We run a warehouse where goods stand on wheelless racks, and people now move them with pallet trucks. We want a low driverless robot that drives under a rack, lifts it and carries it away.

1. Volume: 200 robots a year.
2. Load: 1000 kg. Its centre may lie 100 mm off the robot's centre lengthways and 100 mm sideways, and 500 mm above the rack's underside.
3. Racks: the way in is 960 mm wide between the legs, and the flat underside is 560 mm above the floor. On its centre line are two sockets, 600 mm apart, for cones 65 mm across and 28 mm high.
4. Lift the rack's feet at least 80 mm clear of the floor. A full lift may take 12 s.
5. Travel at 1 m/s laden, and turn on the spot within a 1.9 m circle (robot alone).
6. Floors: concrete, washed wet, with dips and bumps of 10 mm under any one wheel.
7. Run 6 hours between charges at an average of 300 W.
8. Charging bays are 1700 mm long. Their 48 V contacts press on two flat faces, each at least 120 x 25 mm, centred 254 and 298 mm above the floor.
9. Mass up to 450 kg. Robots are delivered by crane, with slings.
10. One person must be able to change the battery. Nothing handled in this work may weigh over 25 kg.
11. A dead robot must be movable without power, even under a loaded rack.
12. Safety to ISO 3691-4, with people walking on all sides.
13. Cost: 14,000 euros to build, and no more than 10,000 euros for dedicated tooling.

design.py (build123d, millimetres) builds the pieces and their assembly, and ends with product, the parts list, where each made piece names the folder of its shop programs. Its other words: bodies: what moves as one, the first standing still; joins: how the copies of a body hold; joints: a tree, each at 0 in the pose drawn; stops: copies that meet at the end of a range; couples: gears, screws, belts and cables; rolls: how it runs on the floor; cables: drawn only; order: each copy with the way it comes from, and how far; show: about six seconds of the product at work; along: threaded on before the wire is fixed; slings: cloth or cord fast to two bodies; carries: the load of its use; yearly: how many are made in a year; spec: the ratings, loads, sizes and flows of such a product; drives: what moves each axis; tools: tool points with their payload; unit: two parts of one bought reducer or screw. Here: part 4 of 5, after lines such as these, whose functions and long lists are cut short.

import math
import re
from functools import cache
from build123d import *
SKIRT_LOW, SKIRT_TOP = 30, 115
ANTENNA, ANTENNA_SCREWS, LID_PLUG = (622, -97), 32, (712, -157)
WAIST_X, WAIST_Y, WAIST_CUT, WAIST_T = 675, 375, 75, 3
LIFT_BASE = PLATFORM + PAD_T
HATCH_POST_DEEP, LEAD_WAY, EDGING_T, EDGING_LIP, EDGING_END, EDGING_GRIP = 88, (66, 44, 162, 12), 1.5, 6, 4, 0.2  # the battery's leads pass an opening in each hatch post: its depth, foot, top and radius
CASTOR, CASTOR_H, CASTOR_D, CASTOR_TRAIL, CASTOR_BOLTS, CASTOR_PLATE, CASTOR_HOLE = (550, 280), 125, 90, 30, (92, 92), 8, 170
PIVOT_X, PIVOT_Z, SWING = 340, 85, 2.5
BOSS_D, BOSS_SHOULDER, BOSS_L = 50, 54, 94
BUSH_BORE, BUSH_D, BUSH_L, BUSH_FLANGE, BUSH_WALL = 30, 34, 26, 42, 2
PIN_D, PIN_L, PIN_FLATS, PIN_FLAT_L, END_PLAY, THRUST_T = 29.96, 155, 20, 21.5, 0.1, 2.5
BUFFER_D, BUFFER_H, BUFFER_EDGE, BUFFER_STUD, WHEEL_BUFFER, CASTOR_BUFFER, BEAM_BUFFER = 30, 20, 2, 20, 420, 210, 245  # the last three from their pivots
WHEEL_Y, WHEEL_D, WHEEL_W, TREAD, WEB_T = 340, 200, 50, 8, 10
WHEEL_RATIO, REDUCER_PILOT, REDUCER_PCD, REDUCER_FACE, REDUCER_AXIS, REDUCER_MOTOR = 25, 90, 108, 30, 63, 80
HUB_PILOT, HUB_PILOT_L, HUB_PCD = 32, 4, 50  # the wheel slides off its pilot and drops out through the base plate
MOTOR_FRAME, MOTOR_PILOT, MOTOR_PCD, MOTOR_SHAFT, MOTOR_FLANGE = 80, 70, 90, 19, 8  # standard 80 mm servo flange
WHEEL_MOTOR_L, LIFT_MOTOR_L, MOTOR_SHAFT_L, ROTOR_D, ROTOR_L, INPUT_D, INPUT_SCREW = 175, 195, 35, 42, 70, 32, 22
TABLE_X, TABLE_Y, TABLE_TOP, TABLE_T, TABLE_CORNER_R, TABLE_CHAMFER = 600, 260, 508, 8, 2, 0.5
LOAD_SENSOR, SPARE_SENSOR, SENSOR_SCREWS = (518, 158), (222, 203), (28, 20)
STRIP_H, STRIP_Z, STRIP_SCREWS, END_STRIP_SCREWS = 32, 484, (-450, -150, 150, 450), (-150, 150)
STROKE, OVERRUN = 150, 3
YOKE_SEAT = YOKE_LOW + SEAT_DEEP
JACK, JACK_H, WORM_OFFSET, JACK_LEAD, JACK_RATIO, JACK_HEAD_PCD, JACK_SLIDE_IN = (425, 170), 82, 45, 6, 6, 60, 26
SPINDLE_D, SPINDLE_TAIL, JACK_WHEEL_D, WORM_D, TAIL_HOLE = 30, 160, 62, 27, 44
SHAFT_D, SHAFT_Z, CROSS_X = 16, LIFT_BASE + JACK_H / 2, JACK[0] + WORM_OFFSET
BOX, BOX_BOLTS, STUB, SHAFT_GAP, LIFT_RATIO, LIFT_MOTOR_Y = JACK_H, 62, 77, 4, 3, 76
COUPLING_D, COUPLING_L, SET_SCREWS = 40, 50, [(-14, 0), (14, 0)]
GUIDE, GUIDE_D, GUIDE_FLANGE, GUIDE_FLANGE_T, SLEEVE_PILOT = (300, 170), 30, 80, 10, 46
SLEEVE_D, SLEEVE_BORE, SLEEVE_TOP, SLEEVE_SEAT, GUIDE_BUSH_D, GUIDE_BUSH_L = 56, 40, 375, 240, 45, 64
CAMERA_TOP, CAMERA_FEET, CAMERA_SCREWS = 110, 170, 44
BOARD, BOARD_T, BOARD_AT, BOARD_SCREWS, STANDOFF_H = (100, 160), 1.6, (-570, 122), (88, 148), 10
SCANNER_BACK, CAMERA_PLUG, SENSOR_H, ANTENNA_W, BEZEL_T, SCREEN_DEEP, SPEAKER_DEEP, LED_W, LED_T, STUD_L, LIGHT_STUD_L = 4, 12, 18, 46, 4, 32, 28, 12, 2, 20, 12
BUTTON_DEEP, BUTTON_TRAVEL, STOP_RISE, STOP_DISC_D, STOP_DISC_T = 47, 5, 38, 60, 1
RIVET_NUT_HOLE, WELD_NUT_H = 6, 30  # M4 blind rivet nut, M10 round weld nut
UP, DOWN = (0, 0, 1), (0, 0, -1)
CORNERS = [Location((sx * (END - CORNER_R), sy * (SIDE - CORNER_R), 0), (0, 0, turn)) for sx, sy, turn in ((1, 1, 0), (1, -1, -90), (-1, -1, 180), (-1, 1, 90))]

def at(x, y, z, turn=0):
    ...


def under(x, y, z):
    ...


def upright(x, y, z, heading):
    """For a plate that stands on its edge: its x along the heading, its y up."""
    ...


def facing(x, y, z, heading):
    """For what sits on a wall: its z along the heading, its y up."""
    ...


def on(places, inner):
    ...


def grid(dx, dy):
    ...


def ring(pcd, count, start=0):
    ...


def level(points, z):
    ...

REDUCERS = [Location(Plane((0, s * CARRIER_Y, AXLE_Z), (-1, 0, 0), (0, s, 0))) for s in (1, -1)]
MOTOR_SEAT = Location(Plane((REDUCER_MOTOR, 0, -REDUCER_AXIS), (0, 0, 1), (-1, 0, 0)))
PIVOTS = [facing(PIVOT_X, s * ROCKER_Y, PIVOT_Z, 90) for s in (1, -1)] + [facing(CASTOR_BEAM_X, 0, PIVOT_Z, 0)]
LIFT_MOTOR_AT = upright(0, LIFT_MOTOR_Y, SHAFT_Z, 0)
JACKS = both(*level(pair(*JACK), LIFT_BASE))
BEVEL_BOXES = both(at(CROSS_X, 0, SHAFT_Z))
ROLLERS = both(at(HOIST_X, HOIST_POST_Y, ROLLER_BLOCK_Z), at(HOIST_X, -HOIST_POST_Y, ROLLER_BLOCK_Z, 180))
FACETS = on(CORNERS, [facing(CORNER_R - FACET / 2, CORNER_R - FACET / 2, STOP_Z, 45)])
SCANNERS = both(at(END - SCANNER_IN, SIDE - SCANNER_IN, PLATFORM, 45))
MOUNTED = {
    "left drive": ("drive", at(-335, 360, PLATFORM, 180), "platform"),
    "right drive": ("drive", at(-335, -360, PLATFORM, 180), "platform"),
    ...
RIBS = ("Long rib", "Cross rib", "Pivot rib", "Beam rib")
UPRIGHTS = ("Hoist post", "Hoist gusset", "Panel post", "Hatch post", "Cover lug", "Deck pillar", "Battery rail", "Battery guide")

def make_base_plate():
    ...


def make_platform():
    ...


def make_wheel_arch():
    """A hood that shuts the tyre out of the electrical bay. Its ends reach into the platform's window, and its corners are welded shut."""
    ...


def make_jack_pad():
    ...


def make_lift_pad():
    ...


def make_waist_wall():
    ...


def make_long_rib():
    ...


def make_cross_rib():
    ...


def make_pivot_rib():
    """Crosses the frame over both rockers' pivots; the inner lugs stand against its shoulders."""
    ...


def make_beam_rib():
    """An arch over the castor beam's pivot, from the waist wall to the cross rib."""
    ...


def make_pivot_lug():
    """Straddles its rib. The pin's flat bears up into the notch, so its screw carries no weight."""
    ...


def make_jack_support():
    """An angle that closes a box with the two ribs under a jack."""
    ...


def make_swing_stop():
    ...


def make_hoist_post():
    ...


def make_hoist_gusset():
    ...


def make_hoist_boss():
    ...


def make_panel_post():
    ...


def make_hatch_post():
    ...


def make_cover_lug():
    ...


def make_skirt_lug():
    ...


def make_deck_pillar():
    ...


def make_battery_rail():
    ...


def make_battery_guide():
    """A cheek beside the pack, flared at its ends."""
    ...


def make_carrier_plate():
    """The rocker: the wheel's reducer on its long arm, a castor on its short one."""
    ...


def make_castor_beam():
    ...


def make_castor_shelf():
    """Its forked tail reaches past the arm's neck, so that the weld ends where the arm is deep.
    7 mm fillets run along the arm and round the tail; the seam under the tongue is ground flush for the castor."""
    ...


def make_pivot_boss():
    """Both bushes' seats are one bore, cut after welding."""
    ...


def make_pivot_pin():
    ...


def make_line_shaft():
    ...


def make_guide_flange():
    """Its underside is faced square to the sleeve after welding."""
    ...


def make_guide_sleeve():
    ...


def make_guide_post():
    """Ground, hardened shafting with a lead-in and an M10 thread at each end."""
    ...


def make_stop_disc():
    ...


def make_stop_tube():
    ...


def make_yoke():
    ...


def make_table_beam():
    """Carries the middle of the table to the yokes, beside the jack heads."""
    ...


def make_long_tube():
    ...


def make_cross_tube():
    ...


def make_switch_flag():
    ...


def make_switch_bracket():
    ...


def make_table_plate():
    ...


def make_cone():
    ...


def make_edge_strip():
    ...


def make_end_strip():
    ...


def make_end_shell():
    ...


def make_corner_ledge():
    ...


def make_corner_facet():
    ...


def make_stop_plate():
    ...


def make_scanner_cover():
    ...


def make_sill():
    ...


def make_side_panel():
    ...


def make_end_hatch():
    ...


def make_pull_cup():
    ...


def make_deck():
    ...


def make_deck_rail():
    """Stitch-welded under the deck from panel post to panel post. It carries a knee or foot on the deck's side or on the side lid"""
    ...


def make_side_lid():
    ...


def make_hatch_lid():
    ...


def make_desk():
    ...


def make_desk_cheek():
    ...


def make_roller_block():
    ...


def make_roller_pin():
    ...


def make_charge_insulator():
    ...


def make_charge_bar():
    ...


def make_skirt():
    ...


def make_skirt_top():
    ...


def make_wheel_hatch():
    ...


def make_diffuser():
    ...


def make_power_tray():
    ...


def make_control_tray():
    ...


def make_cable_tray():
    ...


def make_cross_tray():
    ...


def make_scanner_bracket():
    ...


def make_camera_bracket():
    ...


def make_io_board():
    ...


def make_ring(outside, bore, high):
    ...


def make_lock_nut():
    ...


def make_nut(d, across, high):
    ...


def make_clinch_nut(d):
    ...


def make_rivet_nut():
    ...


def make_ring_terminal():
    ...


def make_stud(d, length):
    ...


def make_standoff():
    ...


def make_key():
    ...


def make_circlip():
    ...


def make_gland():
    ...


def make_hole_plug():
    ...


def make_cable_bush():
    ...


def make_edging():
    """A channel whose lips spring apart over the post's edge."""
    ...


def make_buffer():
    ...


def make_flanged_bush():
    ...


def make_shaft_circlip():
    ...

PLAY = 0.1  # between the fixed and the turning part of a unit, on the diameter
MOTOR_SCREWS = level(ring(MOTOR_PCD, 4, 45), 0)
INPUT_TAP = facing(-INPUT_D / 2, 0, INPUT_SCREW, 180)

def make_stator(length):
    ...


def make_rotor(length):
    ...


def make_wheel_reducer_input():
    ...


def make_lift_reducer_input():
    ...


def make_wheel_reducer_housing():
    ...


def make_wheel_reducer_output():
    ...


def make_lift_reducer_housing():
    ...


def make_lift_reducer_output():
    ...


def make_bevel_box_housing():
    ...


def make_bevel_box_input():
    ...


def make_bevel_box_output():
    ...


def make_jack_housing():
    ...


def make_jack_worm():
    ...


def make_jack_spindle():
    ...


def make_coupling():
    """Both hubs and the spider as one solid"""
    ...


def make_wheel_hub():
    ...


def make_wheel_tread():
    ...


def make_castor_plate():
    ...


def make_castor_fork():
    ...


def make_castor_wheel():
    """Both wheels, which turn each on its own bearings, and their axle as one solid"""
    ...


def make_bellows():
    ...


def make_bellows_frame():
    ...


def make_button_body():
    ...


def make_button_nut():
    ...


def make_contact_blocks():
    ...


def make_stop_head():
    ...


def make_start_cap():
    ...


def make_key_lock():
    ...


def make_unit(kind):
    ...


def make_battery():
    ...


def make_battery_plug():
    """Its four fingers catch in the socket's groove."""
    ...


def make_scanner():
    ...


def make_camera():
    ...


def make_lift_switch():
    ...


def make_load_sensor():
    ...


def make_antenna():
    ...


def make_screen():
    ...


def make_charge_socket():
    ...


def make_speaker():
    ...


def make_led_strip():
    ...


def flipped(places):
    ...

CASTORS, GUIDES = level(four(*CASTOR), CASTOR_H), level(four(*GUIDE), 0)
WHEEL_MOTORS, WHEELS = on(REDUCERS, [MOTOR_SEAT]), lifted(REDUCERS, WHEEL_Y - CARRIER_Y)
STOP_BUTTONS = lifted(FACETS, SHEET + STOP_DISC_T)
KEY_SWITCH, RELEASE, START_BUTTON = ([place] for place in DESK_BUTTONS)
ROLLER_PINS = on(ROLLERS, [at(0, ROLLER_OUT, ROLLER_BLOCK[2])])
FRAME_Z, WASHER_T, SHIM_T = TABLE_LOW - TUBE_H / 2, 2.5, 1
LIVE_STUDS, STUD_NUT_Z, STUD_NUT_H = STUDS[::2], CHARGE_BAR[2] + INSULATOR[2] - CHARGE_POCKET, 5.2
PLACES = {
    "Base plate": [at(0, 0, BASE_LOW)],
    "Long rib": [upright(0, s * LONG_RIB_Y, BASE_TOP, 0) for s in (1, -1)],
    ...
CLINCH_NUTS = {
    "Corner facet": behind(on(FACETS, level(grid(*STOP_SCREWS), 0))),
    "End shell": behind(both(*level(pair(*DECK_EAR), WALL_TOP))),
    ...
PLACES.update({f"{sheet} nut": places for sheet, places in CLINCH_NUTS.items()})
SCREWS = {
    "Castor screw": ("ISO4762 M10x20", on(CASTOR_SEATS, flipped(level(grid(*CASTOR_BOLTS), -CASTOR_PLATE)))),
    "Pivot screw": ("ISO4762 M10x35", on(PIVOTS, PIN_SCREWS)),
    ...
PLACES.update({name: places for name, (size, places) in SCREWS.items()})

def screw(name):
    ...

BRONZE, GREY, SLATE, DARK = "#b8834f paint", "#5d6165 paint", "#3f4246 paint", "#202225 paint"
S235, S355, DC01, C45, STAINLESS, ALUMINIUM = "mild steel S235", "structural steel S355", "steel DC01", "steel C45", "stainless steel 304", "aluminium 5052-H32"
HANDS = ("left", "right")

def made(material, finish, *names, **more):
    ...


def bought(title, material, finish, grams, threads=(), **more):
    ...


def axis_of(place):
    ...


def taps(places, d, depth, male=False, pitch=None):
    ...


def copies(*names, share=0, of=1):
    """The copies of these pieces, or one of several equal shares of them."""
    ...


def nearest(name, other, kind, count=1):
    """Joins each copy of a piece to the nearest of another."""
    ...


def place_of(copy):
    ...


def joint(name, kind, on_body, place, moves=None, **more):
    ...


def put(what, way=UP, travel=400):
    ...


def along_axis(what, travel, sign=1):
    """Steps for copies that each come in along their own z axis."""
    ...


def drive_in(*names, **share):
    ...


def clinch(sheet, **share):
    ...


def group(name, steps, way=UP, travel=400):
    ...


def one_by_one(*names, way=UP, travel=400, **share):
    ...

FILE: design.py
def frame_steps():
    lugs = copies("Pivot lug")
    return [*one_by_one("Base plate", "Cross rib", "Long rib"),
            *group("pivot rib", [put("Pivot rib-1"), put(lugs[:4], DOWN, 60)]), *group("beam rib", [put("Beam rib-1"), put(lugs[4:], DOWN, 160)]),
            *one_by_one("Waist wall"), put(copies("Jack support", "Swing stop", "Skirt lug")),
            *group("platform", [put("Platform-1"), put(copies("Weld nut", "Jack pad", "Lift pad", "Wheel arch"), UP, 20)]),
            put(copies(*[name for name in UPRIGHTS if name != "Hoist gusset"])), put(copies("Hoist gusset")),
            *along_axis(copies("Hoist boss"), 20), *along_axis(copies("Gland"), 10), put(copies("Cable bush"), UP, 15), put(copies("Post edging"), (1, 0, 0), HATCH_POST_DEEP),
            *[{"put": copies("Gland nut", share=k, of=2), "path": [[s * (CASTOR[0] - WAIST_X), 0, 0], [0, 0, -SKIRT_TOP]]} for k, s in enumerate((1, -1))],
            put(copies("Bump stop"), DOWN, BUFFER_STUD + 2)]


def arm_steps(k, arm, castors):
    """A rocker or the castor beam on the bench: its boss and shelves welded on, then its pin and castors."""
    own = {"share": k, "of": len(PIVOTS)}
    steps = [put(arm), *along_axis(copies("Pivot boss", **own), BOSS_L), put([f"Castor shelf-{n + 1}" for n in castors], DOWN, 50),
             *along_axis(copies("Pivot bush", **own), BUSH_L), *along_axis(copies("Pivot pin", **own), PIN_L),
             *along_axis(copies("Pivot washer", **own), 30), *along_axis(copies("Pivot circlip", **own), 30)]
    for n in castors:
        steps += [put(copies("Castor plate", "Castor fork", "Castor wheel", share=n, of=4), DOWN, 40), *drive_in("Castor screw", share=n, of=4)]
    return steps


def drive_unit_steps(k):
    own = {"share": k, "of": 2}
    out, motor = Vector(axis_of(REDUCERS[k])), -Vector(axis_of(WHEEL_MOTORS[k]))
    return group(f"{HANDS[k]} drive unit", [
        *arm_steps(k, f"Carrier plate-{k + 1}", [k]),
        put(copies("Wheel reducer housing", "Wheel reducer output", "Wheel reducer input", **own), -out, 60), *drive_in("Reducer screw", **own),
        put(copies("Wheel motor stator", "Wheel motor rotor", **own), motor, 50), *drive_in("Wheel motor screw", **own), *along_axis(copies("Wheel input screw", **own), 40),
        put(copies("Wheel hub", "Wheel tread", **own), out, 80), *drive_in("Wheel screw", **own)], DOWN, WHEEL_D)


def lift_train_steps(k):
    own, s = {"share": k, "of": 2}, 1 - 2 * k
    inner, outer, *across = copies("Jaw coupling", **own)
    steps = [put(inner, (s, 0, 0), 30),
             {"group": f"line shaft {k + 1}", "steps": [put(copies("Line shaft", **own)), put(copies("Shaft key", **own), DOWN, 10)]},
             {"put": [f"@line shaft {k + 1}"], "path": [[s * 30, 0, 0], [0, 0, 200]]}, put(outer, (s, 0, 0), 30),
             {"put": copies("Bevel box housing", "Bevel box input", "Bevel box output", **own), "path": [[s * 30, 0, 0], [0, 0, 200]]}]
    for n, (coupling, y) in enumerate(zip(across, (s, -s))):
        steps += [put(coupling, (0, y, 0), 30),
                  {"put": copies("Jack housing", "Jack worm", "Jack wheel", "Jack spindle", share=2 * k + n, of=4), "path": [[0, y * JACK_SLIDE_IN, 0], [0, 0, 400]]}]
    return steps


def guide_steps(k):
    own = {"share": k, "of": 4}
    return group(f"guide {k + 1}", [*one_by_one("Guide flange", "Guide sleeve", "Guide bush", "Circlip", "Guide post", **own),
                                    put(copies("Stop disc", **own), DOWN, 20), *drive_in("Disc screw", **own)])


def end_steps(k):
    """Skirt, shell and scanner of one end."""
    own, out = {"share": k, "of": 2}, Vector(1 - 2 * k, 0, 0)
    diagonal, lights = SCANNERS[k].x_axis.direction, []
    for n in (2 * k, 2 * k + 1):
        corner, inward = {"share": n, "of": 4}, (CORNERS[n] * at(0, 0, 0, 225)).x_axis.direction
        lights += [*along_axis(copies("Light stud", **corner), LIGHT_STUD_L + 2, -1),
                   *group(f"light {n + 1}", one_by_one("Diffuser", "LED strip", way=inward, travel=40, **corner), UP, 60), *along_axis(copies("Light nut", **corner), 10)]
    return [*group(f"skirt {k + 1}", [put(copies("Skirt", **own)), *clinch("Skirt", **own), *lights, put(copies("Skirt top", **own), UP, 20), *drive_in("Skirt top screw", **own)], out, 700),
            *drive_in("Skirt screw", **own),
            *group(f"shell {k + 1}", [put(copies("End shell", **own)), put(copies("Corner ledge", **own), UP, 100), put(copies("Corner facet", **own), UP, 100),
                                      *clinch("End shell", **own), *clinch("Corner facet", **own)], out, 400),
            *drive_in("Shell screw", **own), put(copies("Scanner", **own), diagonal, 200), *drive_in("Scanner screw", **own),
            put(copies("Scanner cover", **own), diagonal, 100), *drive_in("Cover screw", **own)]


def button_steps(body, cap, nut, contacts):
    return [put([body, cap], axis_of(place_of(body)), 20), *along_axis([nut], 15, -1), *along_axis([contacts], 10, -1)]


def corner_steps(k):
    """Stop button and guide roller of one corner."""
    own = {"share": k, "of": 4}
    out = axis_of(FACETS[k])
    return [*group(f"stop {k + 1}", [*one_by_one("Stop plate", "Yellow disc", way=out, travel=10, **own), *button_steps(*copies("Stop body", "Stop head", "Stop nut", "Stop contacts", **own))], out, 60),
            *drive_in("Stop plate screw", **own),
            *group(f"roller {k + 1}", [*one_by_one("Roller block", "Roller shim", travel=20, **own), put(copies("Roller inner ring", "Roller outer ring", **own), UP, 20), put(copies("Roller pin", **own), UP, 50),
                                       *drive_in("Roller set screw", **own)], ROLLERS[k].y_axis.direction, 60),
            *drive_in("Roller screw", **own)]


def side_steps(k):
    own, out = {"share": k, "of": 2}, Vector(0, 1 - 2 * k, 0)
    cups = copies("Pull cup")
    return [put(copies("Sill", **own), out, 50), *drive_in("Sill screw", **own),
            *group(f"{HANDS[k]} panel", [put(copies("Side panel", **own)), put(cups[2 * k:2 * k + 2], -out, 20)], out, 50),
            *group(f"{HANDS[k]} wheel hatch", [put(copies("Wheel hatch", **own)), put(cups[4 + k], -out, 20)], out, 50)]


def units_on(carrier):
    names = ("Servo drive", "Contactor", "Main fuse", "Charge fuse", "Logic fuse", "Charge diode", "Isolator", "Bus block", "Brake resistor", "Converter", "Controller", "Network switch",
             "Safety relay", "Motion monitor")
    places = [place for kind, place, piece in MOUNTED.values() if piece == carrier]
    return [copy for copy in copies(*names) if place_of(copy) in places]


WHEEL_MOTOR = "servo motor 48 V 750 W, 3000 rpm, 2.39 Nm, 80 mm flange, with 24 V holding brake and encoder"
LIFT_MOTOR = "servo motor 48 V 1000 W, 3000 rpm, 3.18 Nm, 80 mm flange, with 24 V holding brake and multi-turn encoder"
WHEEL_REDUCER = "right-angle planetary reducer 25:1, size 90, flange output on taper roller bearings, 180 Nm, 430 Nm tilting"
DRIVE_WHEEL = "drive wheel 200 x 50, soft polyurethane 75 Shore A with two grooves, cast on a flanged aluminium centre, 400 kg"
LIFT_REDUCER = "spiral bevel reducer 3:1, size 82, through shaft 16, 80 mm servo flange"
BEVEL_BOX = "spiral bevel gearbox 1:1, size 82, T form, shafts 16"
SCREW_JACK = "screw jack 25 kN, worm gearbox 6:1 with Tr30x6 lead screw, stroke 160, flange head"
BELLOWS_UNIT = "rectangular bellows 1196 x 516, 8 folds, stroke 160, coated polyester fabric bonded to a foot frame"
CASTOR_UNIT = "low twin-wheel swivel castor 90 x 30, crowned polyurethane treads of 70 Shore D, trail 30, height 125, 700 kg"
STOP_BUTTON = "emergency stop button, 22 mm mounting, 38 mm mushroom, twist release, 2 NC, 24 V"
KEY_UNIT = "key selector 22 mm, off and on, 2 NO, 24 V"
RELEASE_UNIT = "key selector 22 mm, 2 positions, spring return, 2 NO, 24 V"
START_UNIT = "start button 22 mm, momentary, flush, 2 NO, 24 V"
BUTTON_THREAD, NUT_THREAD = taps([at(0, 0, -0.5)], 22, 12.5, True, 1.5), taps([Location()], 22, 6, pitch=1.5)


if __name__ == "__main__":
    assembly = Compound(children=[
        *[place * make_base_plate() for place in PLACES["Base plate"]],  # Base plate
        *[place * make_long_rib() for place in PLACES["Long rib"]],  # Long rib
        *[place * make_cross_rib() for place in PLACES["Cross rib"]],  # Cross rib
        *[place * make_pivot_rib() for place in PLACES["Pivot rib"]],  # Pivot rib
        *[place * make_beam_rib() for place in PLACES["Beam rib"]],  # Beam rib
        *[place * make_pivot_lug() for place in PLACES["Pivot lug"]],  # Pivot lug
        *[place * make_waist_wall() for place in PLACES["Waist wall"]],  # Waist wall
        *[place * make_jack_support() for place in PLACES["Jack support"]],  # Jack support
        *[place * make_swing_stop() for place in PLACES["Swing stop"]],  # Swing stop
        *[place * make_castor_shelf() for place in PLACES["Castor shelf"]],  # Castor shelf
        *[place * make_platform() for place in PLACES["Platform"]],  # Platform
        *[place * make_jack_pad() for place in PLACES["Jack pad"]],  # Jack pad
        *[place * make_lift_pad() for place in PLACES["Lift pad"]],  # Lift pad
        *[place * make_hoist_post() for place in PLACES["Hoist post"]],  # Hoist post
        *[place * make_ring(22, 10, WELD_NUT_H) for place in PLACES["Weld nut"]],  # Weld nut
        *[place * make_nut(10, 16, 8.4) for place in PLACES["Towing nut"]],  # Towing nut
        *[place * make_hoist_gusset() for place in PLACES["Hoist gusset"]],  # Hoist gusset
        *[place * make_hoist_boss() for place in PLACES["Hoist boss"]],  # Hoist boss
        *[place * make_panel_post() for place in PLACES["Panel post"]],  # Panel post
        *[place * make_hatch_post() for place in PLACES["Hatch post"]],  # Hatch post
        *[place * make_edging() for place in PLACES["Post edging"]],  # Post edging
        *[place * make_wheel_arch() for place in PLACES["Wheel arch"]],  # Wheel arch
        *[place * make_cover_lug() for place in PLACES["Cover lug"]],  # Cover lug
        *[place * make_skirt_lug() for place in PLACES["Skirt lug"]],  # Skirt lug
        *[place * make_deck_pillar() for place in PLACES["Deck pillar"]],  # Deck pillar
        *[place * make_battery_rail() for place in PLACES["Battery rail"]],  # Battery rail
        *[place * make_battery_guide() for place in PLACES["Battery guide"]],  # Battery guide
        *[place * make_castor_plate() for place in PLACES["Castor plate"]],  # Castor plate
        *[place * make_castor_fork() for place in PLACES["Castor fork"]],  # Castor fork
        *[place * make_castor_wheel() for place in PLACES["Castor wheel"]],  # Castor wheel
        *[place * make_carrier_plate() for place in PLACES["Carrier plate"]],  # Carrier plate
        *[place * make_castor_beam() for place in PLACES["Castor beam"]],  # Castor beam
        *[place * make_pivot_boss() for place in PLACES["Pivot boss"]],  # Pivot boss
        *[place * make_flanged_bush() for place in PLACES["Pivot bush"]],  # Pivot bush
        *[place * make_pivot_pin() for place in PLACES["Pivot pin"]],  # Pivot pin
        *[place * make_ring(BUSH_FLANGE, BUSH_BORE, THRUST_T) for place in PLACES["Pivot washer"]],  # Pivot washer
        *[place * make_shaft_circlip() for place in PLACES["Pivot circlip"]],  # Pivot circlip
        *[place * make_buffer() for place in PLACES["Bump stop"]],  # Bump stop
        *[place * make_wheel_reducer_housing() for place in PLACES["Wheel reducer housing"]],  # Wheel reducer housing
        *[place * make_wheel_reducer_output() for place in PLACES["Wheel reducer output"]],  # Wheel reducer output
        *[place * make_wheel_reducer_input() for place in PLACES["Wheel reducer input"]],  # Wheel reducer input
        *[place * make_stator(WHEEL_MOTOR_L) for place in PLACES["Wheel motor stator"]],  # Wheel motor stator
        *[place * make_rotor(WHEEL_MOTOR_L) for place in PLACES["Wheel motor rotor"]],  # Wheel motor rotor
        *[place * make_wheel_hub() for place in PLACES["Wheel hub"]],  # Wheel hub
        *[place * make_wheel_tread() for place in PLACES["Wheel tread"]],  # Wheel tread
        *[place * make_lift_reducer_housing() for place in PLACES["Lift reducer housing"]],  # Lift reducer housing
        *[place * make_lift_reducer_output() for place in PLACES["Lift reducer output"]],  # Lift reducer output
        *[place * make_lift_reducer_input() for place in PLACES["Lift reducer input"]],  # Lift reducer input
        *[place * make_stator(LIFT_MOTOR_L) for place in PLACES["Lift motor stator"]],  # Lift motor stator
        *[place * make_rotor(LIFT_MOTOR_L) for place in PLACES["Lift motor rotor"]],  # Lift motor rotor
        *[place * make_line_shaft() for place in PLACES["Line shaft"]],  # Line shaft
        *[place * make_key() for place in PLACES["Shaft key"]],  # Shaft key
        *[place * make_coupling() for place in PLACES["Jaw coupling"]],  # Jaw coupling
        *[place * make_bevel_box_housing() for place in PLACES["Bevel box housing"]],  # Bevel box housing
        *[place * make_bevel_box_input() for place in PLACES["Bevel box input"]],  # Bevel box input
        *[place * make_bevel_box_output() for place in PLACES["Bevel box output"]],  # Bevel box output
        *[place * make_jack_housing() for place in PLACES["Jack housing"]],  # Jack housing
        *[place * make_jack_spindle() for place in PLACES["Jack spindle"]],  # Jack spindle
        *[place * make_jack_worm() for place in PLACES["Jack worm"]],  # Jack worm
        *[place * make_ring(JACK_WHEEL_D, SPINDLE_D + PLAY, 30) for place in PLACES["Jack wheel"]],  # Jack wheel
        *[place * make_guide_flange() for place in PLACES["Guide flange"]],  # Guide flange
        *[place * make_guide_sleeve() for place in PLACES["Guide sleeve"]],  # Guide sleeve
        *[place * make_ring(GUIDE_BUSH_D, GUIDE_D + 0.06, GUIDE_BUSH_L) for place in PLACES["Guide bush"]],  # Guide bush
        *[place * make_circlip() for place in PLACES["Circlip"]],  # Circlip
        *[place * make_guide_post() for place in PLACES["Guide post"]],  # Guide post
        *[place * make_stop_disc() for place in PLACES["Stop disc"]],  # Stop disc
        *[place * make_stop_tube() for place in PLACES["Stop tube"]],  # Stop tube
        *[place * make_yoke() for place in PLACES["Yoke"]],  # Yoke
        *[place * make_long_tube() for place in PLACES["Long tube"]],  # Long tube
        *[place * make_cross_tube() for place in PLACES["Cross tube"]],  # Cross tube
        *[place * make_table_beam() for place in PLACES["Table beam"]],  # Table beam
        *[place * make_rivet_nut() for place in PLACES["Rivet nut"]],  # Rivet nut
        *[place * make_switch_flag() for place in PLACES["Switch flag"]],  # Switch flag
        *[place * make_switch_bracket() for place in PLACES["Switch bracket"]],  # Switch bracket
        *[place * make_lift_switch() for place in PLACES["Lift switch"]],  # Lift switch
        *[place * make_table_plate() for place in PLACES["Table plate"]],  # Table plate
        *[place * make_cone() for place in PLACES["Cone"]],  # Cone
        *[place * make_ring(30, 10.5, WASHER_T) for place in PLACES["Cone washer"]],  # Cone washer
        *[place * make_load_sensor() for place in PLACES["Load sensor"]],  # Load sensor
        *[place * make_edge_strip() for place in PLACES["Edge strip"]],  # Edge strip
        *[place * make_end_strip() for place in PLACES["End strip"]],  # End strip
        *[place * make_bellows() for place in PLACES["Bellows"]],  # Bellows
        *[place * make_bellows_frame() for place in PLACES["Bellows frame"]],  # Bellows frame
        *[place * make_end_shell() for place in PLACES["End shell"]],  # End shell
        *[place * make_corner_ledge() for place in PLACES["Corner ledge"]],  # Corner ledge
        *[place * make_corner_facet() for place in PLACES["Corner facet"]],  # Corner facet
        *[place * make_stop_plate() for place in PLACES["Stop plate"]],  # Stop plate
        *[place * make_ring(STOP_DISC_D, 22.3, STOP_DISC_T) for place in PLACES["Yellow disc"]],  # Yellow disc
        *[place * make_button_body() for place in PLACES["Stop body"]],  # Stop body
        *[place * make_stop_head() for place in PLACES["Stop head"]],  # Stop head
        *[place * make_button_nut() for place in PLACES["Stop nut"]],  # Stop nut
        *[place * make_contact_blocks() for place in PLACES["Stop contacts"]],  # Stop contacts
        *[place * make_scanner_cover() for place in PLACES["Scanner cover"]],  # Scanner cover
        *[place * make_scanner_bracket() for place in PLACES["Scanner bracket"]],  # Scanner bracket
        *[place * make_scanner() for place in PLACES["Scanner"]],  # Scanner
        *[place * make_sill() for place in PLACES["Sill"]],  # Sill
        *[place * make_side_panel() for place in PLACES["Side panel"]],  # Side panel
        *[place * make_end_hatch() for place in PLACES["End hatch"]],  # End hatch
        *[place * make_pull_cup() for place in PLACES["Pull cup"]],  # Pull cup
        *[place * make_pull_cup() for place in PLACES["Lid cup"]],  # Lid cup
        *[place * make_deck() for place in PLACES["Deck"]],  # Deck
        *[place * make_deck_rail() for place in PLACES["Deck rail"]],  # Deck rail
        *[place * make_side_lid() for place in PLACES["Side lid"]],  # Side lid
        *[place * make_hatch_lid() for place in PLACES["Hatch lid"]],  # Hatch lid
        *[place * make_hole_plug() for place in PLACES["Hole plug"]],  # Hole plug
        *[place * make_antenna() for place in PLACES["Antenna"]],  # Antenna
        *[place * make_desk() for place in PLACES["Desk"]],  # Desk
        *[place * make_desk_cheek() for place in PLACES["Desk cheek"]],  # Desk cheek
        *[place * make_screen() for place in PLACES["Touch screen"]],  # Touch screen
        *[place * make_charge_socket() for place in PLACES["Charge socket"]],  # Charge socket
        *[place * make_button_body() for place in PLACES["Key switch body"]],  # Key switch body
        *[place * make_key_lock() for place in PLACES["Key switch lock"]],  # Key switch lock
        *[place * make_button_nut() for place in PLACES["Key switch nut"]],  # Key switch nut
        *[place * make_contact_blocks() for place in PLACES["Key switch contacts"]],  # Key switch contacts
        *[place * make_button_body() for place in PLACES["Release body"]],  # Release body
        *[place * make_key_lock() for place in PLACES["Release lock"]],  # Release lock
        *[place * make_button_nut() for place in PLACES["Release nut"]],  # Release nut
        *[place * make_contact_blocks() for place in PLACES["Release contacts"]],  # Release contacts
        *[place * make_button_body() for place in PLACES["Start body"]],  # Start body
        *[place * make_start_cap() for place in PLACES["Start cap"]],  # Start cap
        *[place * make_button_nut() for place in PLACES["Start nut"]],  # Start nut
        *[place * make_contact_blocks() for place in PLACES["Start contacts"]],  # Start contacts
        *[place * make_speaker() for place in PLACES["Speaker"]],  # Speaker
        *[place * make_lock_nut() for place in PLACES["Speaker nut"]],  # Speaker nut
        *[place * make_roller_block() for place in PLACES["Roller block"]],  # Roller block
        *[place * make_roller_pin() for place in PLACES["Roller pin"]],  # Roller pin
        *[place * make_ring(28, 20, SHIM_T) for place in PLACES["Roller shim"]],  # Roller shim
        *[place * make_ring(28.6, 20, 14) for place in PLACES["Roller inner ring"]],  # Roller inner ring
        *[place * make_ring(47, 28.7, 14) for place in PLACES["Roller outer ring"]],  # Roller outer ring
        *[place * make_charge_insulator() for place in PLACES["Charge insulator"]],  # Charge insulator
        *[place * make_charge_bar() for place in PLACES["Charge bar"]],  # Charge bar
        *[place * make_stud(6, STUD_L) for place in PLACES["Charge stud"]],  # Charge stud
        *[place * make_nut(6, 10, STUD_NUT_H) for place in PLACES["Stud nut"]],  # Stud nut
        *[place * make_ring_terminal() for place in PLACES["Ring terminal"]],  # Ring terminal
        *[place * make_nut(6, 10, STUD_NUT_H) for place in PLACES["Terminal nut"]],  # Terminal nut
        *[place * make_skirt() for place in PLACES["Skirt"]],  # Skirt
        *[place * make_skirt_top() for place in PLACES["Skirt top"]],  # Skirt top
        *[place * make_wheel_hatch() for place in PLACES["Wheel hatch"]],  # Wheel hatch
        *[place * make_diffuser() for place in PLACES["Diffuser"]],  # Diffuser
        *[place * make_led_strip() for place in PLACES["LED strip"]],  # LED strip
        *[place * make_stud(4, LIGHT_STUD_L) for place in PLACES["Light stud"]],  # Light stud
        *[place * make_lock_nut() for place in PLACES["Light nut"]],  # Light nut
        *[place * make_gland() for place in PLACES["Gland"]],  # Gland
        *[place * make_nut(12, 15, 2.8) for place in PLACES["Gland nut"]],  # Gland nut
        *[place * make_cable_bush() for place in PLACES["Cable bush"]],  # Cable bush
        *[place * make_power_tray() for place in PLACES["Power tray"]],  # Power tray
        *[place * make_control_tray() for place in PLACES["Control tray"]],  # Control tray
        *[place * make_cable_tray() for place in PLACES["Cable tray"]],  # Cable tray
        *[place * make_cross_tray() for place in PLACES["Cross tray"]],  # Cross tray
        *[place * make_camera_bracket() for place in PLACES["Camera bracket"]],  # Camera bracket
        *[place * make_camera() for place in PLACES["Camera"]],  # Camera
        *[place * make_standoff() for place in PLACES["Board standoff"]],  # Board standoff
        *[place * make_io_board() for place in PLACES["IO board"]],  # IO board
        *[place * make_battery() for place in PLACES["Battery"]],  # Battery
        *[place * make_battery_plug() for place in PLACES["Battery plug"]],  # Battery plug
        *[place * make_unit("drive") for place in PLACES["Servo drive"]],  # Servo drive
        *[place * make_unit("contactor") for place in PLACES["Contactor"]],  # Contactor
        *[place * make_unit("fuse") for place in PLACES["Main fuse"]],  # Main fuse
        *[place * make_unit("fuse") for place in PLACES["Charge fuse"]],  # Charge fuse
        *[place * make_unit("logic fuse") for place in PLACES["Logic fuse"]],  # Logic fuse
        *[place * make_unit("diode") for place in PLACES["Charge diode"]],  # Charge diode
        *[place * make_unit("isolator") for place in PLACES["Isolator"]],  # Isolator
        *[place * make_unit("bus") for place in PLACES["Bus block"]],  # Bus block
        *[place * make_unit("resistor") for place in PLACES["Brake resistor"]],  # Brake resistor
        *[place * make_unit("converter") for place in PLACES["Converter"]],  # Converter
        *[place * make_unit("controller") for place in PLACES["Controller"]],  # Controller
        *[place * make_unit("network") for place in PLACES["Network switch"]],  # Network switch
        *[place * make_unit("safety") for place in PLACES["Safety relay"]],  # Safety relay
        *[place * make_unit("monitor") for place in PLACES["Motion monitor"]],  # Motion monitor
        *[place * make_clinch_nut(4) for place in PLACES["Corner facet nut"]],  # Corner facet nut
        *[place * make_clinch_nut(4) for place in PLACES["End shell nut"]],  # End shell nut
        *[place * make_clinch_nut(3) for place in PLACES["Skirt nut"]],  # Skirt nut
        *[place * make_clinch_nut(4) for place in PLACES["End hatch nut"]],  # End hatch nut
        *[place * make_clinch_nut(4) for place in PLACES["Desk nut"]],  # Desk nut
        *[place * make_clinch_nut(4) for place in PLACES["Deck nut"]],  # Deck nut
        *[place * make_clinch_nut(4) for place in PLACES["Scanner bracket nut"]],  # Scanner bracket nut
        *[place * make_clinch_nut(4) for place in PLACES["Cable tray nut"]],  # Cable tray nut
        *[place * screw("Castor screw") for place in PLACES["Castor screw"]],  # Castor screw
        *[place * screw("Pivot screw") for place in PLACES["Pivot screw"]],  # Pivot screw
        *[place * screw("Towing screw") for place in PLACES["Towing screw"]],  # Towing screw
        *[place * screw("Reducer screw") for place in PLACES["Reducer screw"]],  # Reducer screw
        *[place * screw("Wheel motor screw") for place in PLACES["Wheel motor screw"]],  # Wheel motor screw
        *[place * screw("Wheel input screw") for place in PLACES["Wheel input screw"]],  # Wheel input screw
        *[place * screw("Wheel screw") for place in PLACES["Wheel screw"]],  # Wheel screw
        *[place * screw("Lift motor screw") for place in PLACES["Lift motor screw"]],  # Lift motor screw
        *[place * screw("Lift input screw") for place in PLACES["Lift input screw"]],  # Lift input screw
        *[place * screw("Gearbox screw") for place in PLACES["Gearbox screw"]],  # Gearbox screw
        *[place * screw("Jack screw") for place in PLACES["Jack screw"]],  # Jack screw
        *[place * screw("Set screw") for place in PLACES["Set screw"]],  # Set screw
        *[place * screw("Guide screw") for place in PLACES["Guide screw"]],  # Guide screw
        *[place * screw("Disc screw") for place in PLACES["Disc screw"]],  # Disc screw
        *[place * screw("Post screw") for place in PLACES["Post screw"]],  # Post screw
        *[place * screw("Spindle screw") for place in PLACES["Spindle screw"]],  # Spindle screw
        *[place * screw("Table screw") for place in PLACES["Table screw"]],  # Table screw
        *[place * screw("Cone screw") for place in PLACES["Cone screw"]],  # Cone screw
        *[place * screw("Sensor screw") for place in PLACES["Sensor screw"]],  # Sensor screw
        *[place * screw("Strip screw") for place in PLACES["Strip screw"]],  # Strip screw
        *[place * screw("Bellows screw") for place in PLACES["Bellows screw"]],  # Bellows screw
        *[place * screw("Switch screw") for place in PLACES["Switch screw"]],  # Switch screw
        *[place * screw("Switch bracket screw") for place in PLACES["Switch bracket screw"]],  # Switch bracket screw
        *[place * screw("Shell screw") for place in PLACES["Shell screw"]],  # Shell screw
        *[place * screw("Sill screw") for place in PLACES["Sill screw"]],  # Sill screw
        *[place * screw("Stop plate screw") for place in PLACES["Stop plate screw"]],  # Stop plate screw
        *[place * screw("Cover screw") for place in PLACES["Cover screw"]],  # Cover screw
        *[place * screw("Panel screw") for place in PLACES["Panel screw"]],  # Panel screw
        *[place * screw("Hatch screw") for place in PLACES["Hatch screw"]],  # Hatch screw
        *[place * screw("Desk screw") for place in PLACES["Desk screw"]],  # Desk screw
        *[place * screw("Deck screw") for place in PLACES["Deck screw"]],  # Deck screw
        *[place * screw("Lid screw") for place in PLACES["Lid screw"]],  # Lid screw
        *[place * screw("Antenna screw") for place in PLACES["Antenna screw"]],  # Antenna screw
        *[place * screw("Screen screw") for place in PLACES["Screen screw"]],  # Screen screw
        *[place * screw("Speaker screw") for place in PLACES["Speaker screw"]],  # Speaker screw
        *[place * screw("Roller screw") for place in PLACES["Roller screw"]],  # Roller screw
        *[place * screw("Roller set screw") for place in PLACES["Roller set screw"]],  # Roller set screw
        *[place * screw("Insulator screw") for place in PLACES["Insulator screw"]],  # Insulator screw
        *[place * screw("Skirt screw") for place in PLACES["Skirt screw"]],  # Skirt screw
        *[place * screw("Skirt top screw") for place in PLACES["Skirt top screw"]],  # Skirt top screw
        *[place * screw("Wheel hatch screw") for place in PLACES["Wheel hatch screw"]],  # Wheel hatch screw
        *[place * screw("Power tray screw") for place in PLACES["Power tray screw"]],  # Power tray screw
        *[place * screw("Control tray screw") for place in PLACES["Control tray screw"]],  # Control tray screw
        *[place * screw("Cable tray screw") for place in PLACES["Cable tray screw"]],  # Cable tray screw
        *[place * screw("Cross tray screw") for place in PLACES["Cross tray screw"]],  # Cross tray screw
        *[place * screw("Power unit screw") for place in PLACES["Power unit screw"]],  # Power unit screw
        *[place * screw("Control unit screw") for place in PLACES["Control unit screw"]],  # Control unit screw
        *[place * screw("Unit screw") for place in PLACES["Unit screw"]],  # Unit screw
        *[place * screw("Board screw") for place in PLACES["Board screw"]],  # Board screw
        *[place * screw("Battery screw") for place in PLACES["Battery screw"]],  # Battery screw
        *[place * screw("Scanner bracket screw") for place in PLACES["Scanner bracket screw"]],  # Scanner bracket screw
        *[place * screw("Scanner screw") for place in PLACES["Scanner screw"]],  # Scanner screw
        *[place * screw("Camera screw") for place in PLACES["Camera screw"]],  # Camera screw
        *[place * screw("Camera bracket screw") for place in PLACES["Camera bracket screw"]],  # Camera bracket screw
    ])


product = {
    "name": "Low-profile lifting mobile robot",
    "yearly": 200,
    "pieces": {
        **made(S355, DARK, "Base plate", "Platform", "Pivot rib", "Beam rib", "Pivot lug", "Hoist post", "Carrier plate", "Castor beam", "Pivot boss", "Castor shelf", "Yoke", "Table beam", "Swing stop"),
        **made(S235, DARK, "Waist wall", "Long rib", "Cross rib", "Jack support", "Hoist gusset", "Hoist boss", "Panel post", "Hatch post", "Cover lug", "Skirt lug", "Deck pillar", "Battery rail"),
        **made(S235, DARK, "Battery guide", "Jack pad", "Lift pad", "Long tube", "Cross tube", "Stop tube", "Switch flag"),
        **made(S235, "zinc steel", "Guide flange", "Guide sleeve", "Stop disc", "Switch bracket"),
        **made(S355, "#b4b3ad zinc steel", "Table plate"),
        **made("hardened shaft steel", "steel", "Guide post"),
        **made("alloy steel 42CrMo4", "blackened steel", "Pivot pin"),
        **made(C45, "blackened steel", "Line shaft", "Roller pin"),
        **made(C45, "chrome", "Cone"),
        **made(DC01, BRONZE, "End shell", "Corner ledge", "Corner facet", "Scanner cover", "Sill", "Side panel", "End hatch", "Pull cup", "Skirt", "Wheel hatch", "Desk", "Desk cheek"),
        **made(DC01, DARK, "Wheel arch"),
        **made(S235, GREY, "Deck", "Deck rail", "Side lid", "Hatch lid"),
        **made(DC01, GREY, "Lid cup", folder="pull_cup"),
        **made(DC01, SLATE, "Skirt top", "Stop plate", "Edge strip", "End strip"),
        **made(DC01, "zinc steel", "Cable tray", "Cross tray", "Scanner bracket", "Camera bracket"),
        **made(ALUMINIUM, "aluminium", "Power tray", "Control tray"),
        **made(STAINLESS, "stainless steel", "Roller block"),
        **made("phenolic laminate", "#3fae78 plastic", "Charge insulator"),
        **made("copper", "copper", "Charge bar"),
        **made("acrylic", "#4be88a plastic", "Diffuser"),
        **made("FR4", "green plastic", "IO board"),
        **{name: {"bought": size, "finish": "blackened steel" if size.startswith(("ISO4762", "ISO4026")) or name == "Table screw" else "stainless steel"} for name, (size, places) in SCREWS.items()},
        "Light nut": {"bought": "ISO10511 M4"},
        "Speaker nut": {"bought": "ISO10511 M4"},
        "Stud nut": {"bought": "ISO4032 M6"},
        "Terminal nut": {"bought": "ISO4032 M6"},
        "Ring terminal": bought("insulated cable lug DIN 46237, M6, 6 mm2", "copper, tinned", "tin", 2.1),  # with its sleeve as one solid
        **{f"{sheet} nut": {"bought": "CLINCH M3" if sheet == "Skirt" else "CLINCH M4"} for sheet in CLINCH_NUTS},
        "Rivet nut": bought("blind rivet nut M4, flat head, sheet 0.5-3, steel", "zinc steel", "zinc steel", 1.4, taps([at(0, 0, -5.5)], 4, 4.5)),
        "Weld nut": bought("round weld nut M10, 22 x 30, plain steel", "mild steel S235", DARK, 71, taps([at(0, 0, WELD_NUT_H)], 10, WELD_NUT_H)),
        "Towing nut": {"bought": "ISO4032 M10"},
        "Gland nut": bought("hex lock nut M12x1.5, 15 across flats, 2.8 high", "brass", "nickel", 2.3, taps([at(0, 0, 2.8)], 12, 2.8, pitch=1.5)),
        "Light stud": {"bought": f"STUD M4x{LIGHT_STUD_L}", "finish": BRONZE},
        "Charge stud": {"bought": f"STUD M6x{STUD_L}"},
        "Roller inner ring": {"bought": "BEARING 6204"},
        "Roller outer ring": {"bought": "BEARING 6204"},
        "Roller shim": bought("shim ring DIN 988 20 x 28 x 1", "steel", "steel", 2.4),
        "Cone washer": bought("large washer ISO 7093 M10, 30 x 2.5", "steel", "zinc steel", 12),
        "Shaft key": bought("parallel key DIN6885 A 5 x 5 x 20, steel C45", "steel", "steel", 3.7),
        "Circlip": bought("internal circlip DIN 472 45 x 1.75", "spring steel", "blackened steel", 6.5, flexible=True),
        "Guide bush": bought("plain bronze bush 30 x 45 x 64 with graphite plugs", "bronze", "bronze", 480),
        "Pivot bush": bought("flanged composite bush 30 x 34 x 26, flange 42", "mild steel strip with sintered bronze and PTFE lining", "tin-plated steel", 46),
        "Pivot washer": bought("support washer DIN 988 30 x 42 x 2.5, hardened", "spring steel", "steel", 13),
        "Pivot circlip": bought("shaft circlip DIN 471 30 x 1.5, groove 28.6 x 1.6", "spring steel", "blackened steel", 3.2, flexible=True),
        "Bump stop": bought("rubber stop buffer 30 x 20, stud M8 x 20", "rubber", "black rubber", 34, taps([Location()], 8, BUFFER_STUD, True)),
        "Gland": {"bought": "GLAND M12", "finish": "black plastic"},
        "Cable bush": bought("open snap bushing for a 20 mm hole, bore 15, panel to 6.4", "pa66", "black plastic", 1.3),
        "Post edging": bought("clip-on edge protector for 10 mm plate, PVC on a steel spring clip core, 230 long", "pvc", "black plastic", 15, flexible=True),
        "Hole plug": bought("hole plug 20 mm, flat head 24, panel 0.8 to 3.2", "pa66", "black plastic", 1.3),
        "Board standoff": bought("brass hexagon spacer M3 x 10, male and female", "brass", "brass", 2.2, taps([Location()], 3, 6, True) + taps([at(0, 0, STANDOFF_H)], 3, 6)),
        "Bellows": bought(BELLOWS_UNIT, "fabric", "black fabric", 1400),
        "Bellows frame": bought(BELLOWS_UNIT, "steel", "black paint", 660),
        "Castor plate": bought(CASTOR_UNIT, "steel", "zinc steel", 1000),
        "Castor fork": bought(CASTOR_UNIT, "steel", "zinc steel", 700),
        "Castor wheel": bought(CASTOR_UNIT, "polyurethane", "#b03a26 plastic", 1200),
        "Wheel hub": bought(DRIVE_WHEEL, "aluminium", "aluminium", 970),
        "Wheel tread": bought(DRIVE_WHEEL, "polyurethane", "#b03a26 plastic", 255),
        "Wheel motor stator": bought(WHEEL_MOTOR, "aluminium", "black paint", 2700),
        "Wheel motor rotor": bought(WHEEL_MOTOR, "steel", "steel", 800),
        "Lift motor stator": bought(LIFT_MOTOR, "aluminium", "black paint", 3200),
        "Lift motor rotor": bought(LIFT_MOTOR, "steel", "steel", 900),
        "Wheel reducer housing": bought(WHEEL_REDUCER, "aluminium", "aluminium", 4300, taps(level(ring(REDUCER_PCD, 8), 0), 6, 12) + taps(flipped(on([MOTOR_SEAT], MOTOR_SCREWS)), 6, 15)),
        "Wheel reducer output": bought(WHEEL_REDUCER, "steel", "steel", 1000, taps(level(ring(HUB_PCD, 8), REDUCER_FACE), 6, 14)),

        "Wheel reducer input": bought(WHEEL_REDUCER, "steel", "steel", 300, taps([INPUT_TAP], 5, (INPUT_D - MOTOR_SHAFT) / 2)),
        "Lift reducer housing": bought(LIFT_REDUCER, "aluminium", "aluminium", 2200, taps(flipped(on([upright(0, LIFT_MOTOR_Y, 0, 0)], MOTOR_SCREWS)), 6, 15)),
        "Lift reducer output": bought(LIFT_REDUCER, "steel", "steel", 450),
        "Lift reducer input": bought(LIFT_REDUCER, "steel", "steel", 180, taps([INPUT_TAP], 5, (INPUT_D - MOTOR_SHAFT) / 2)),
        "Bevel box housing": bought(BEVEL_BOX, "aluminium", "aluminium", 1600),
        "Bevel box input": bought(BEVEL_BOX, "steel", "steel", 210),
        "Bevel box output": bought(BEVEL_BOX, "steel", "steel", 350),
        "Jack housing": bought(SCREW_JACK, "aluminium", "aluminium", 2600),
        "Jack worm": bought(SCREW_JACK, "steel", "steel", 430),
        "Jack wheel": bought(SCREW_JACK, "bronze", "bronze", 600),
        "Jack spindle": bought(SCREW_JACK, "steel", "steel", 2300, taps(level(ring(JACK_HEAD_PCD, 4, 45), YOKE_SEAT - LIFT_BASE), 8, 10)),
        "Jaw coupling": bought("jaw coupling 40 x 50, bores 16 with keyways, 17 Nm", "aluminium", "aluminium", 140, taps(level(SET_SCREWS, COUPLING_D / 2), 6, (COUPLING_D - SHAFT_D) / 2)),
        "Stop body": bought(STOP_BUTTON, "pa6", "yellow plastic", 14, BUTTON_THREAD),
        "Stop head": bought(STOP_BUTTON, "pa6", "red plastic", 14),
        "Stop nut": bought(STOP_BUTTON, "pa6", "grey plastic", 4, NUT_THREAD),
        "Stop contacts": bought(STOP_BUTTON, "pa6", "grey plastic", 28),
        "Yellow disc": bought("legend disc 60 mm for a 22 mm stop button", "pvc", "yellow plastic", 3.4),
        "Key switch body": bought(KEY_UNIT, "pa6", "black plastic", 12, BUTTON_THREAD),
        "Key switch lock": bought(KEY_UNIT, "zinc alloy", "chrome", 24),
        "Key switch nut": bought(KEY_UNIT, "pa6", "grey plastic", 4, NUT_THREAD),
        "Key switch contacts": bought(KEY_UNIT, "pa6", "grey plastic", 28),
        "Release body": bought(RELEASE_UNIT, "pa6", "black plastic", 12, BUTTON_THREAD),
        "Release lock": bought(RELEASE_UNIT, "zinc alloy", "chrome", 24),
        "Release nut": bought(RELEASE_UNIT, "pa6", "grey plastic", 4, NUT_THREAD),
        "Release contacts": bought(RELEASE_UNIT, "pa6", "grey plastic", 28),
        "Start body": bought(START_UNIT, "pa6", "black plastic", 12, BUTTON_THREAD),
        "Start cap": bought(START_UNIT, "pc", "green plastic", 2.5),
        "Start nut": bought(START_UNIT, "pa6", "grey plastic", 4, NUT_THREAD),
        "Start contacts": bought(START_UNIT, "pa6", "grey plastic", 28),
        "Touch screen": bought("touch panel 5 inch, 24 V 5 W, Ethernet", "abs", "black plastic", 350),
        "Charge socket": bought("flange socket for a hand charger, 2 poles, 60 V 30 A, touch-proof, with cap", "pa66", "black plastic", 45),
        "Speaker": bought("cased loudspeaker 54 x 54 x 28, 8 ohm, 5 W", "abs", "black plastic", 90),
        "LED strip": bought("green LED strip 24 V 2 W, 12 x 225, in a clear PVC sleeve", "pvc", "green plastic", 10),  # bent round the corner, its lit face bonded to the diffuser with clear acrylic tape
        "Scanner": bought("safety laser scanner 275 degrees, 24 V 4 W, Ethernet", "aluminium", "black plastic", 670),
        "Camera": bought("floor code camera with ring light, 24 V 3 W, Ethernet", "aluminium", "black paint", 200, taps(level(grid(CAMERA_SCREWS, CAMERA_SCREWS), 0), 4, 9)),
        "Lift switch": bought("inductive safety switch, block 40 x 26 x 12, 24 V, two self-tested OSSD outputs, PL d, 4 mm", "pbt", "yellow plastic", 30),
        "Load sensor": bought("inductive load sensor, flange form, 24 V PNP, 4 mm", "pbt", "black plastic", 50, taps(level(grid(*SENSOR_SCREWS), 0), 4, 10)),
        "Antenna": bought("flush WLAN antenna with radio, 2.4 and 5 GHz, Ethernet powered, 3 W", "abs", "black plastic", 40, taps(level(grid(ANTENNA_SCREWS, ANTENNA_SCREWS), 0), 4, 8)),
        "Battery": bought("lithium iron phosphate battery 48 V 40 Ah, 120 A peak, with BMS protection, thermistors, key input, separate charge port and two handles", "steel", "#2d4a73 paint", 21000),
        "Battery plug": bought("straight push-pull cable plug 18 x 55, keyed and touch-proof, 60 V: one pole of 120 A, or four of 4 A", "pa66", "#e0701c plastic", 30),
        "Servo drive": bought("servo drive 48 V, 30 A, 80 A peak, CANopen, with inrush limiter, brake chopper, 24 V logic input, stop input and two-channel STO", "aluminium", "black paint", 450),
        "Contactor": bought("DC contactor 48 V 100 A, coil 24 V, with feedback contact", "pbt", "black plastic", 220),
        "Main fuse": bought("fuse 100 A 58 V in its holder", "pbt", "black plastic", 90),
        "Charge fuse": bought("fuse 40 A 58 V in its holder", "pbt", "black plastic", 90),
        "Logic fuse": bought("fuse 10 A 58 V in its holder", "pbt", "black plastic", 30),
        "Charge diode": bought("ideal diode block 80 V 50 A, two inputs, with a through terminal for minus", "aluminium", "black paint", 180),
        "Isolator": bought("battery isolator switch 48 V 150 A", "pbt", "red plastic", 200),
        "Bus block": bought("two-pole distribution block 125 A with three 32 A slow fuses", "pbt", "grey plastic", 250),
        "Brake resistor": bought("brake resistor 2 ohm 100 W, 2.5 kJ pulse, aluminium case", "aluminium", "#c9a43a paint", 120),
        "Converter": bought("DC-DC converter 48 V to 24 V, 240 W, two fused outputs", "aluminium", "aluminium", 500),
        "Controller": bought("navigation controller 24 V 25 W, fanless, CAN and Ethernet", "aluminium", "#3b3f45 paint", 950),
        "Network switch": bought("Ethernet switch, 7 ports with PoE, 24 V 5 W", "steel", "#3b3f45 paint", 250),
        "Safety relay": bought("safety controller 24 V 3 W, 28 inputs, 3 monitored contactor outputs, scanner field switching, Ethernet", "pa6", "yellow plastic", 320),
        "Motion monitor": bought("safe motion monitor 24 V 3 W, 2 encoder inputs looped through, safe speed with a lower limit in curves, SS1, 3 STO and 3 brake outputs", "pa6", "yellow plastic", 300),
    },
    "bodies": {
        "frame": ["Base plate-1"],
        **{f"{hand} carrier": copies("Carrier plate", "Wheel reducer housing", "Reducer screw", "Wheel motor stator", "Wheel motor screw", share=k, of=2)
           + copies("Pivot boss", "Pivot bush", share=k, of=3) + copies("Castor shelf", "Castor plate", "Castor screw", share=k, of=4) for k, hand in enumerate(HANDS)},
        "castor beam": copies("Castor beam") + copies("Pivot boss", "Pivot bush", share=2, of=3) + copies("Castor shelf", "Castor plate", "Castor screw", share=1, of=2),
        **{f"{hand} wheel": copies("Wheel reducer output", "Wheel hub", "Wheel tread", "Wheel screw", share=k, of=2) for k, hand in enumerate(HANDS)},
        **{f"{hand} rotor": copies("Wheel motor rotor", "Wheel reducer input", "Wheel input screw", share=k, of=2) for k, hand in enumerate(HANDS)},
        **{f"{name.lower()} {k + 1}": [f"{name}-{k + 1}"] for name in ("Castor fork", "Castor wheel", "Jack wheel", "Stop head") for k in range(4)},
        **{f"roller {k + 1}": [f"Roller outer ring-{k + 1}"] for k in range(4)},
        "lift rotor": copies("Lift motor rotor", "Lift reducer input", "Lift input screw"),
        "line shaft": copies("Lift reducer output", "Line shaft", "Shaft key", "Bevel box input") + [c for k in (0, 2) for c in copies("Jaw coupling", "Set screw", share=k, of=4)],
        **{f"cross shaft {k + 1}": copies("Bevel box output", "Jack worm", share=k, of=2) + copies("Jaw coupling", "Set screw", share=2 * k + 1, of=4) for k in (0, 1)},
        "table": copies("Table plate", "Cone", "Cone washer", "Cone screw", "Load sensor", "Sensor screw", "Table screw", "Edge strip", "End strip", "Strip screw", "Yoke", "Long tube", "Cross tube",
                        "Rivet nut", "Table beam", "Stop tube", "Switch flag", "Guide post", "Post screw", "Stop disc", "Disc screw", "Jack spindle", "Spindle screw"),
        "key": ["Key switch lock-1"],
        "brake release": ["Release lock-1"],
        "start": ["Start cap-1"],
    },
    "joins": [
        *[[copy, plate, "weld"] for copy in copies(*RIBS, "Waist wall") for plate in ("Base plate-1", "Platform-1")],
        *[["Platform-1", copy, "weld"] for copy in copies(*UPRIGHTS, "Pivot lug", "Jack pad", "Lift pad", "Weld nut", "Wheel arch", "Swing stop")],
        *[["Pivot rib-1", copy, "weld"] for copy in copies("Long rib") + copies("Pivot lug")[:4] + ["Waist wall-1"]],
        *[["Beam rib-1", copy, "weld"] for copy in copies("Pivot lug")[4:] + ["Cross rib-2", "Waist wall-2"]],
        *[[lug, "Waist wall-1", "weld"] for lug in ("Pivot lug-1", "Pivot lug-4")], ["Waist wall-1", "Waist wall-2", "weld"],
        *[[rib, wall, "weld"] for rib, wall in zip(copies("Cross rib"), copies("Waist wall"))],
        *[[copy, arm, "weld"] for name in ("Pivot boss", "Castor shelf") for copy, arm in zip(copies(name), copies("Carrier plate") + ["Castor beam-1"] * 2)],
        *nearest("Pivot bush", "Pivot boss", "press"),
        *[step for piece in ("Long rib", "Cross rib", "Platform") for step in nearest("Jack support", piece, "weld")],
        *[[nut, copy, "press"] for sheet in CLINCH_NUTS for k, copy in enumerate(copies(sheet)) for nut in copies(f"{sheet} nut", share=k, of=len(PLACES[sheet]))],
        *[[nut, f"{'Long' if n < len(STRIP_SCREWS) else 'Cross'} tube-{k + 1}", "crimp"] for k in (0, 1) for n, nut in enumerate(copies("Rivet nut", share=k, of=2))],
        *nearest("Long rib", "Cross rib", "weld", 2), *nearest("Swing stop", "Cross rib", "weld"), *nearest("Skirt lug", "Base plate", "weld"), *nearest("Hoist boss", "Hoist post", "weld"), *nearest("Hoist gusset", "Hoist post", "weld"),
        *nearest("Guide sleeve", "Guide flange", "weld"),
        *nearest("Cross tube", "Long tube", "weld", 2), *nearest("Yoke", "Long tube", "weld", 2), *nearest("Table beam", "Yoke", "weld", 2),
        *[[tube, f"Yoke-{k + 1}", "weld"] for k in (0, 1) for tube in copies("Stop tube", share=k, of=2)], ["Switch flag-1", "Yoke-2", "weld"],
        *[[ledge, f"End shell-{k + 1}", "weld"] for k in (0, 1) for ledge in copies("Corner ledge", "Corner facet", share=k, of=2)], *nearest("Corner facet", "Corner ledge", "weld"),
        *[[cup, sheet, "weld"] for cup, sheet in zip(copies("Pull cup", "Lid cup"), ["Side panel-1"] * 2 + ["Side panel-2"] * 2 + copies("Wheel hatch", "Hatch lid"))],
        *nearest("Deck rail", "Deck", "weld"), *nearest("Post edging", "Hatch post", "clamp"), *nearest("Battery plug", "Battery", "snap"),
        *nearest("Desk cheek", "Desk", "weld"), *[[stud, f"Skirt-{k + 1}", "press"] for k in (0, 1) for stud in copies("Light stud", share=k, of=2)], *nearest("Charge stud", "Charge bar", "press"),
        *nearest("LED strip", "Diffuser", "glue"), ["Hole plug-1", "Hatch lid-1", "snap"], *nearest("Cable bush", "Platform", "snap"), ["Bellows-1", "Bellows frame-1", "glue"],
    ],
    "joints": [
        *[step for k, hand in enumerate(HANDS) for step in (
            joint(f"{hand} suspension", "hinge", "frame", PIVOTS[k], f"{hand} carrier", range=[-SWING, SWING]),
            joint(f"{hand} wheel", "hinge", f"{hand} carrier", facing(*WHEELS[k].position, 90)),
            joint(f"{hand} rotor", "hinge", f"{hand} carrier", WHEEL_MOTORS[k]))],
        joint("castor beam", "hinge", "frame", PIVOTS[2], range=[-SWING, SWING]),
        joint("lift", "slide", "frame", at(*GUIDE, SLEEVE_SEAT + GUIDE_BUSH_L), "table", range=[-OVERRUN, STROKE + OVERRUN]),
        joint("lift rotor", "hinge", "frame", LIFT_MOTOR_AT),
        joint("line shaft", "hinge", "frame", facing(0, 0, SHAFT_Z, 0)),
        *[joint(f"cross shaft {k + 1}", "hinge", "frame", box * facing(0, 0, 0, 90)) for k, box in enumerate(BEVEL_BOXES)],
        *[step for k in range(4) for step in (
            joint(f"jack wheel {k + 1}", "hinge", "frame", JACKS[k] * Pos(0, 0, JACK_H / 2)),
            joint(f"castor fork {k + 1}", "hinge", f"{HANDS[k]} carrier" if k < 2 else "castor beam", CASTORS[k] * Pos(0, 0, -20)),
            joint(f"castor wheel {k + 1}", "hinge", f"castor fork {k + 1}", PLACES["Castor wheel"][k]),
            joint(f"roller {k + 1}", "hinge", "frame", ROLLER_PINS[k] * Pos(0, 0, 8)),
            joint(f"stop head {k + 1}", "slide", "frame", STOP_BUTTONS[k] * under(0, 0, STOP_RISE), range=[0, BUTTON_TRAVEL], holds_by=[f"Stop body-{k + 1}", f"Stop head-{k + 1}"]))],
        joint("key", "hinge", "frame", KEY_SWITCH[0], range=[-90, 0], holds_by=copies("Key switch body", "Key switch lock")),
        joint("brake release", "hinge", "frame", RELEASE[0], range=[-90, 0], holds_by="hand"),  # let go, it springs back to off
        joint("start", "slide", "frame", START_BUTTON[0] * under(0, 0, 11), range=[0, BUTTON_TRAVEL], holds_by=["Start body-1", "Start cap-1"]),  # it doesn't latch: its own spring returns it
    ],
    "stops": [
        {"joint": "lift", "at": -OVERRUN, "between": ["Stop tube-1", "Guide sleeve-1"]},
        {"joint": "lift", "at": STROKE + OVERRUN, "between": ["Stop disc-1", "Guide flange-1"]},
        *[{"joint": name, "at": way * SWING, "between": [arm, buffer]}
          for k, (name, arm) in enumerate(zip(("left suspension", "right suspension", "castor beam"), copies("Carrier plate", "Castor beam")))
          for way, buffer in zip((1, -1), copies("Bump stop", share=k, of=3))],
    ],
    # The shafts also turn the second bevel box and jacks 2 and 4, in closed loops; each part names only one of its links
    "couples": [
        *[{"follows": f"{hand} rotor", "drive": f"{hand} wheel", "ratio": WHEEL_RATIO * (1 - 2 * k), "between": [f"Wheel reducer input-{k + 1}", f"Wheel reducer output-{k + 1}"], "unit": True} for k, hand in enumerate(HANDS)],
        *[{"follows": f"jack wheel {k}", "drive": "lift", "ratio": -360 / JACK_LEAD, "between": [f"Jack wheel-{k}", f"Jack spindle-{k}"], "unit": True} for k in (1, 2, 3, 4)],
        *[{"follows": f"cross shaft {k}", "drive": f"jack wheel {2 * k - 1}", "ratio": JACK_RATIO, "between": [f"Jack worm-{2 * k - 1}", f"Jack wheel-{2 * k - 1}"], "unit": True} for k in (1, 2)],
        {"follows": "line shaft", "drive": "cross shaft 1", "ratio": 1, "between": ["Bevel box input-1", "Bevel box output-1"], "unit": True},
        {"follows": "lift rotor", "drive": "line shaft", "ratio": LIFT_RATIO, "between": ["Lift reducer input-1", "Lift reducer output-1"], "unit": True},
    ],
    "slings": [["Bellows-1", "frame", "table"]],
    "rolls": {"along": [1, 0, 0], "wheels": [[f"{hand} wheel", f"Wheel tread-{k + 1}"] for k, hand in enumerate(HANDS)] + [[f"castor wheel {k}", f"Castor wheel-{k}"] for k in (1, 2, 3, 4)]},
    # Wheels: 2.39 Nm x 25 x 0.9; each grips with about 1050 N laden and 350 N empty, and 335 N and 95 N are needed.
    # Lift: 3.18 Nm x 3, one turn of the worms to the millimetre, 23 % through jacks and bevel gears
    "drives": [
        *[{"joint": f"{hand} wheel", "by": [f"Wheel motor stator-{k + 1}", f"Wheel motor rotor-{k + 1}"], "rated": 54, "peak": 150, "speed": 720, "brake": True} for k, hand in enumerate(HANDS)],
        {"joint": "lift", "by": ["Lift motor stator-1", "Lift motor rotor-1"], "rated": 13800, "peak": 30000, "speed": 15, "brake": True},
    ],
    "tools": [{"on": "Table plate-1", "at": [0, 0, TABLE_TOP], "payload_kg": 1000}],
    "carries": [{"on": ["Table plate-1"], "newtons": 9810}],
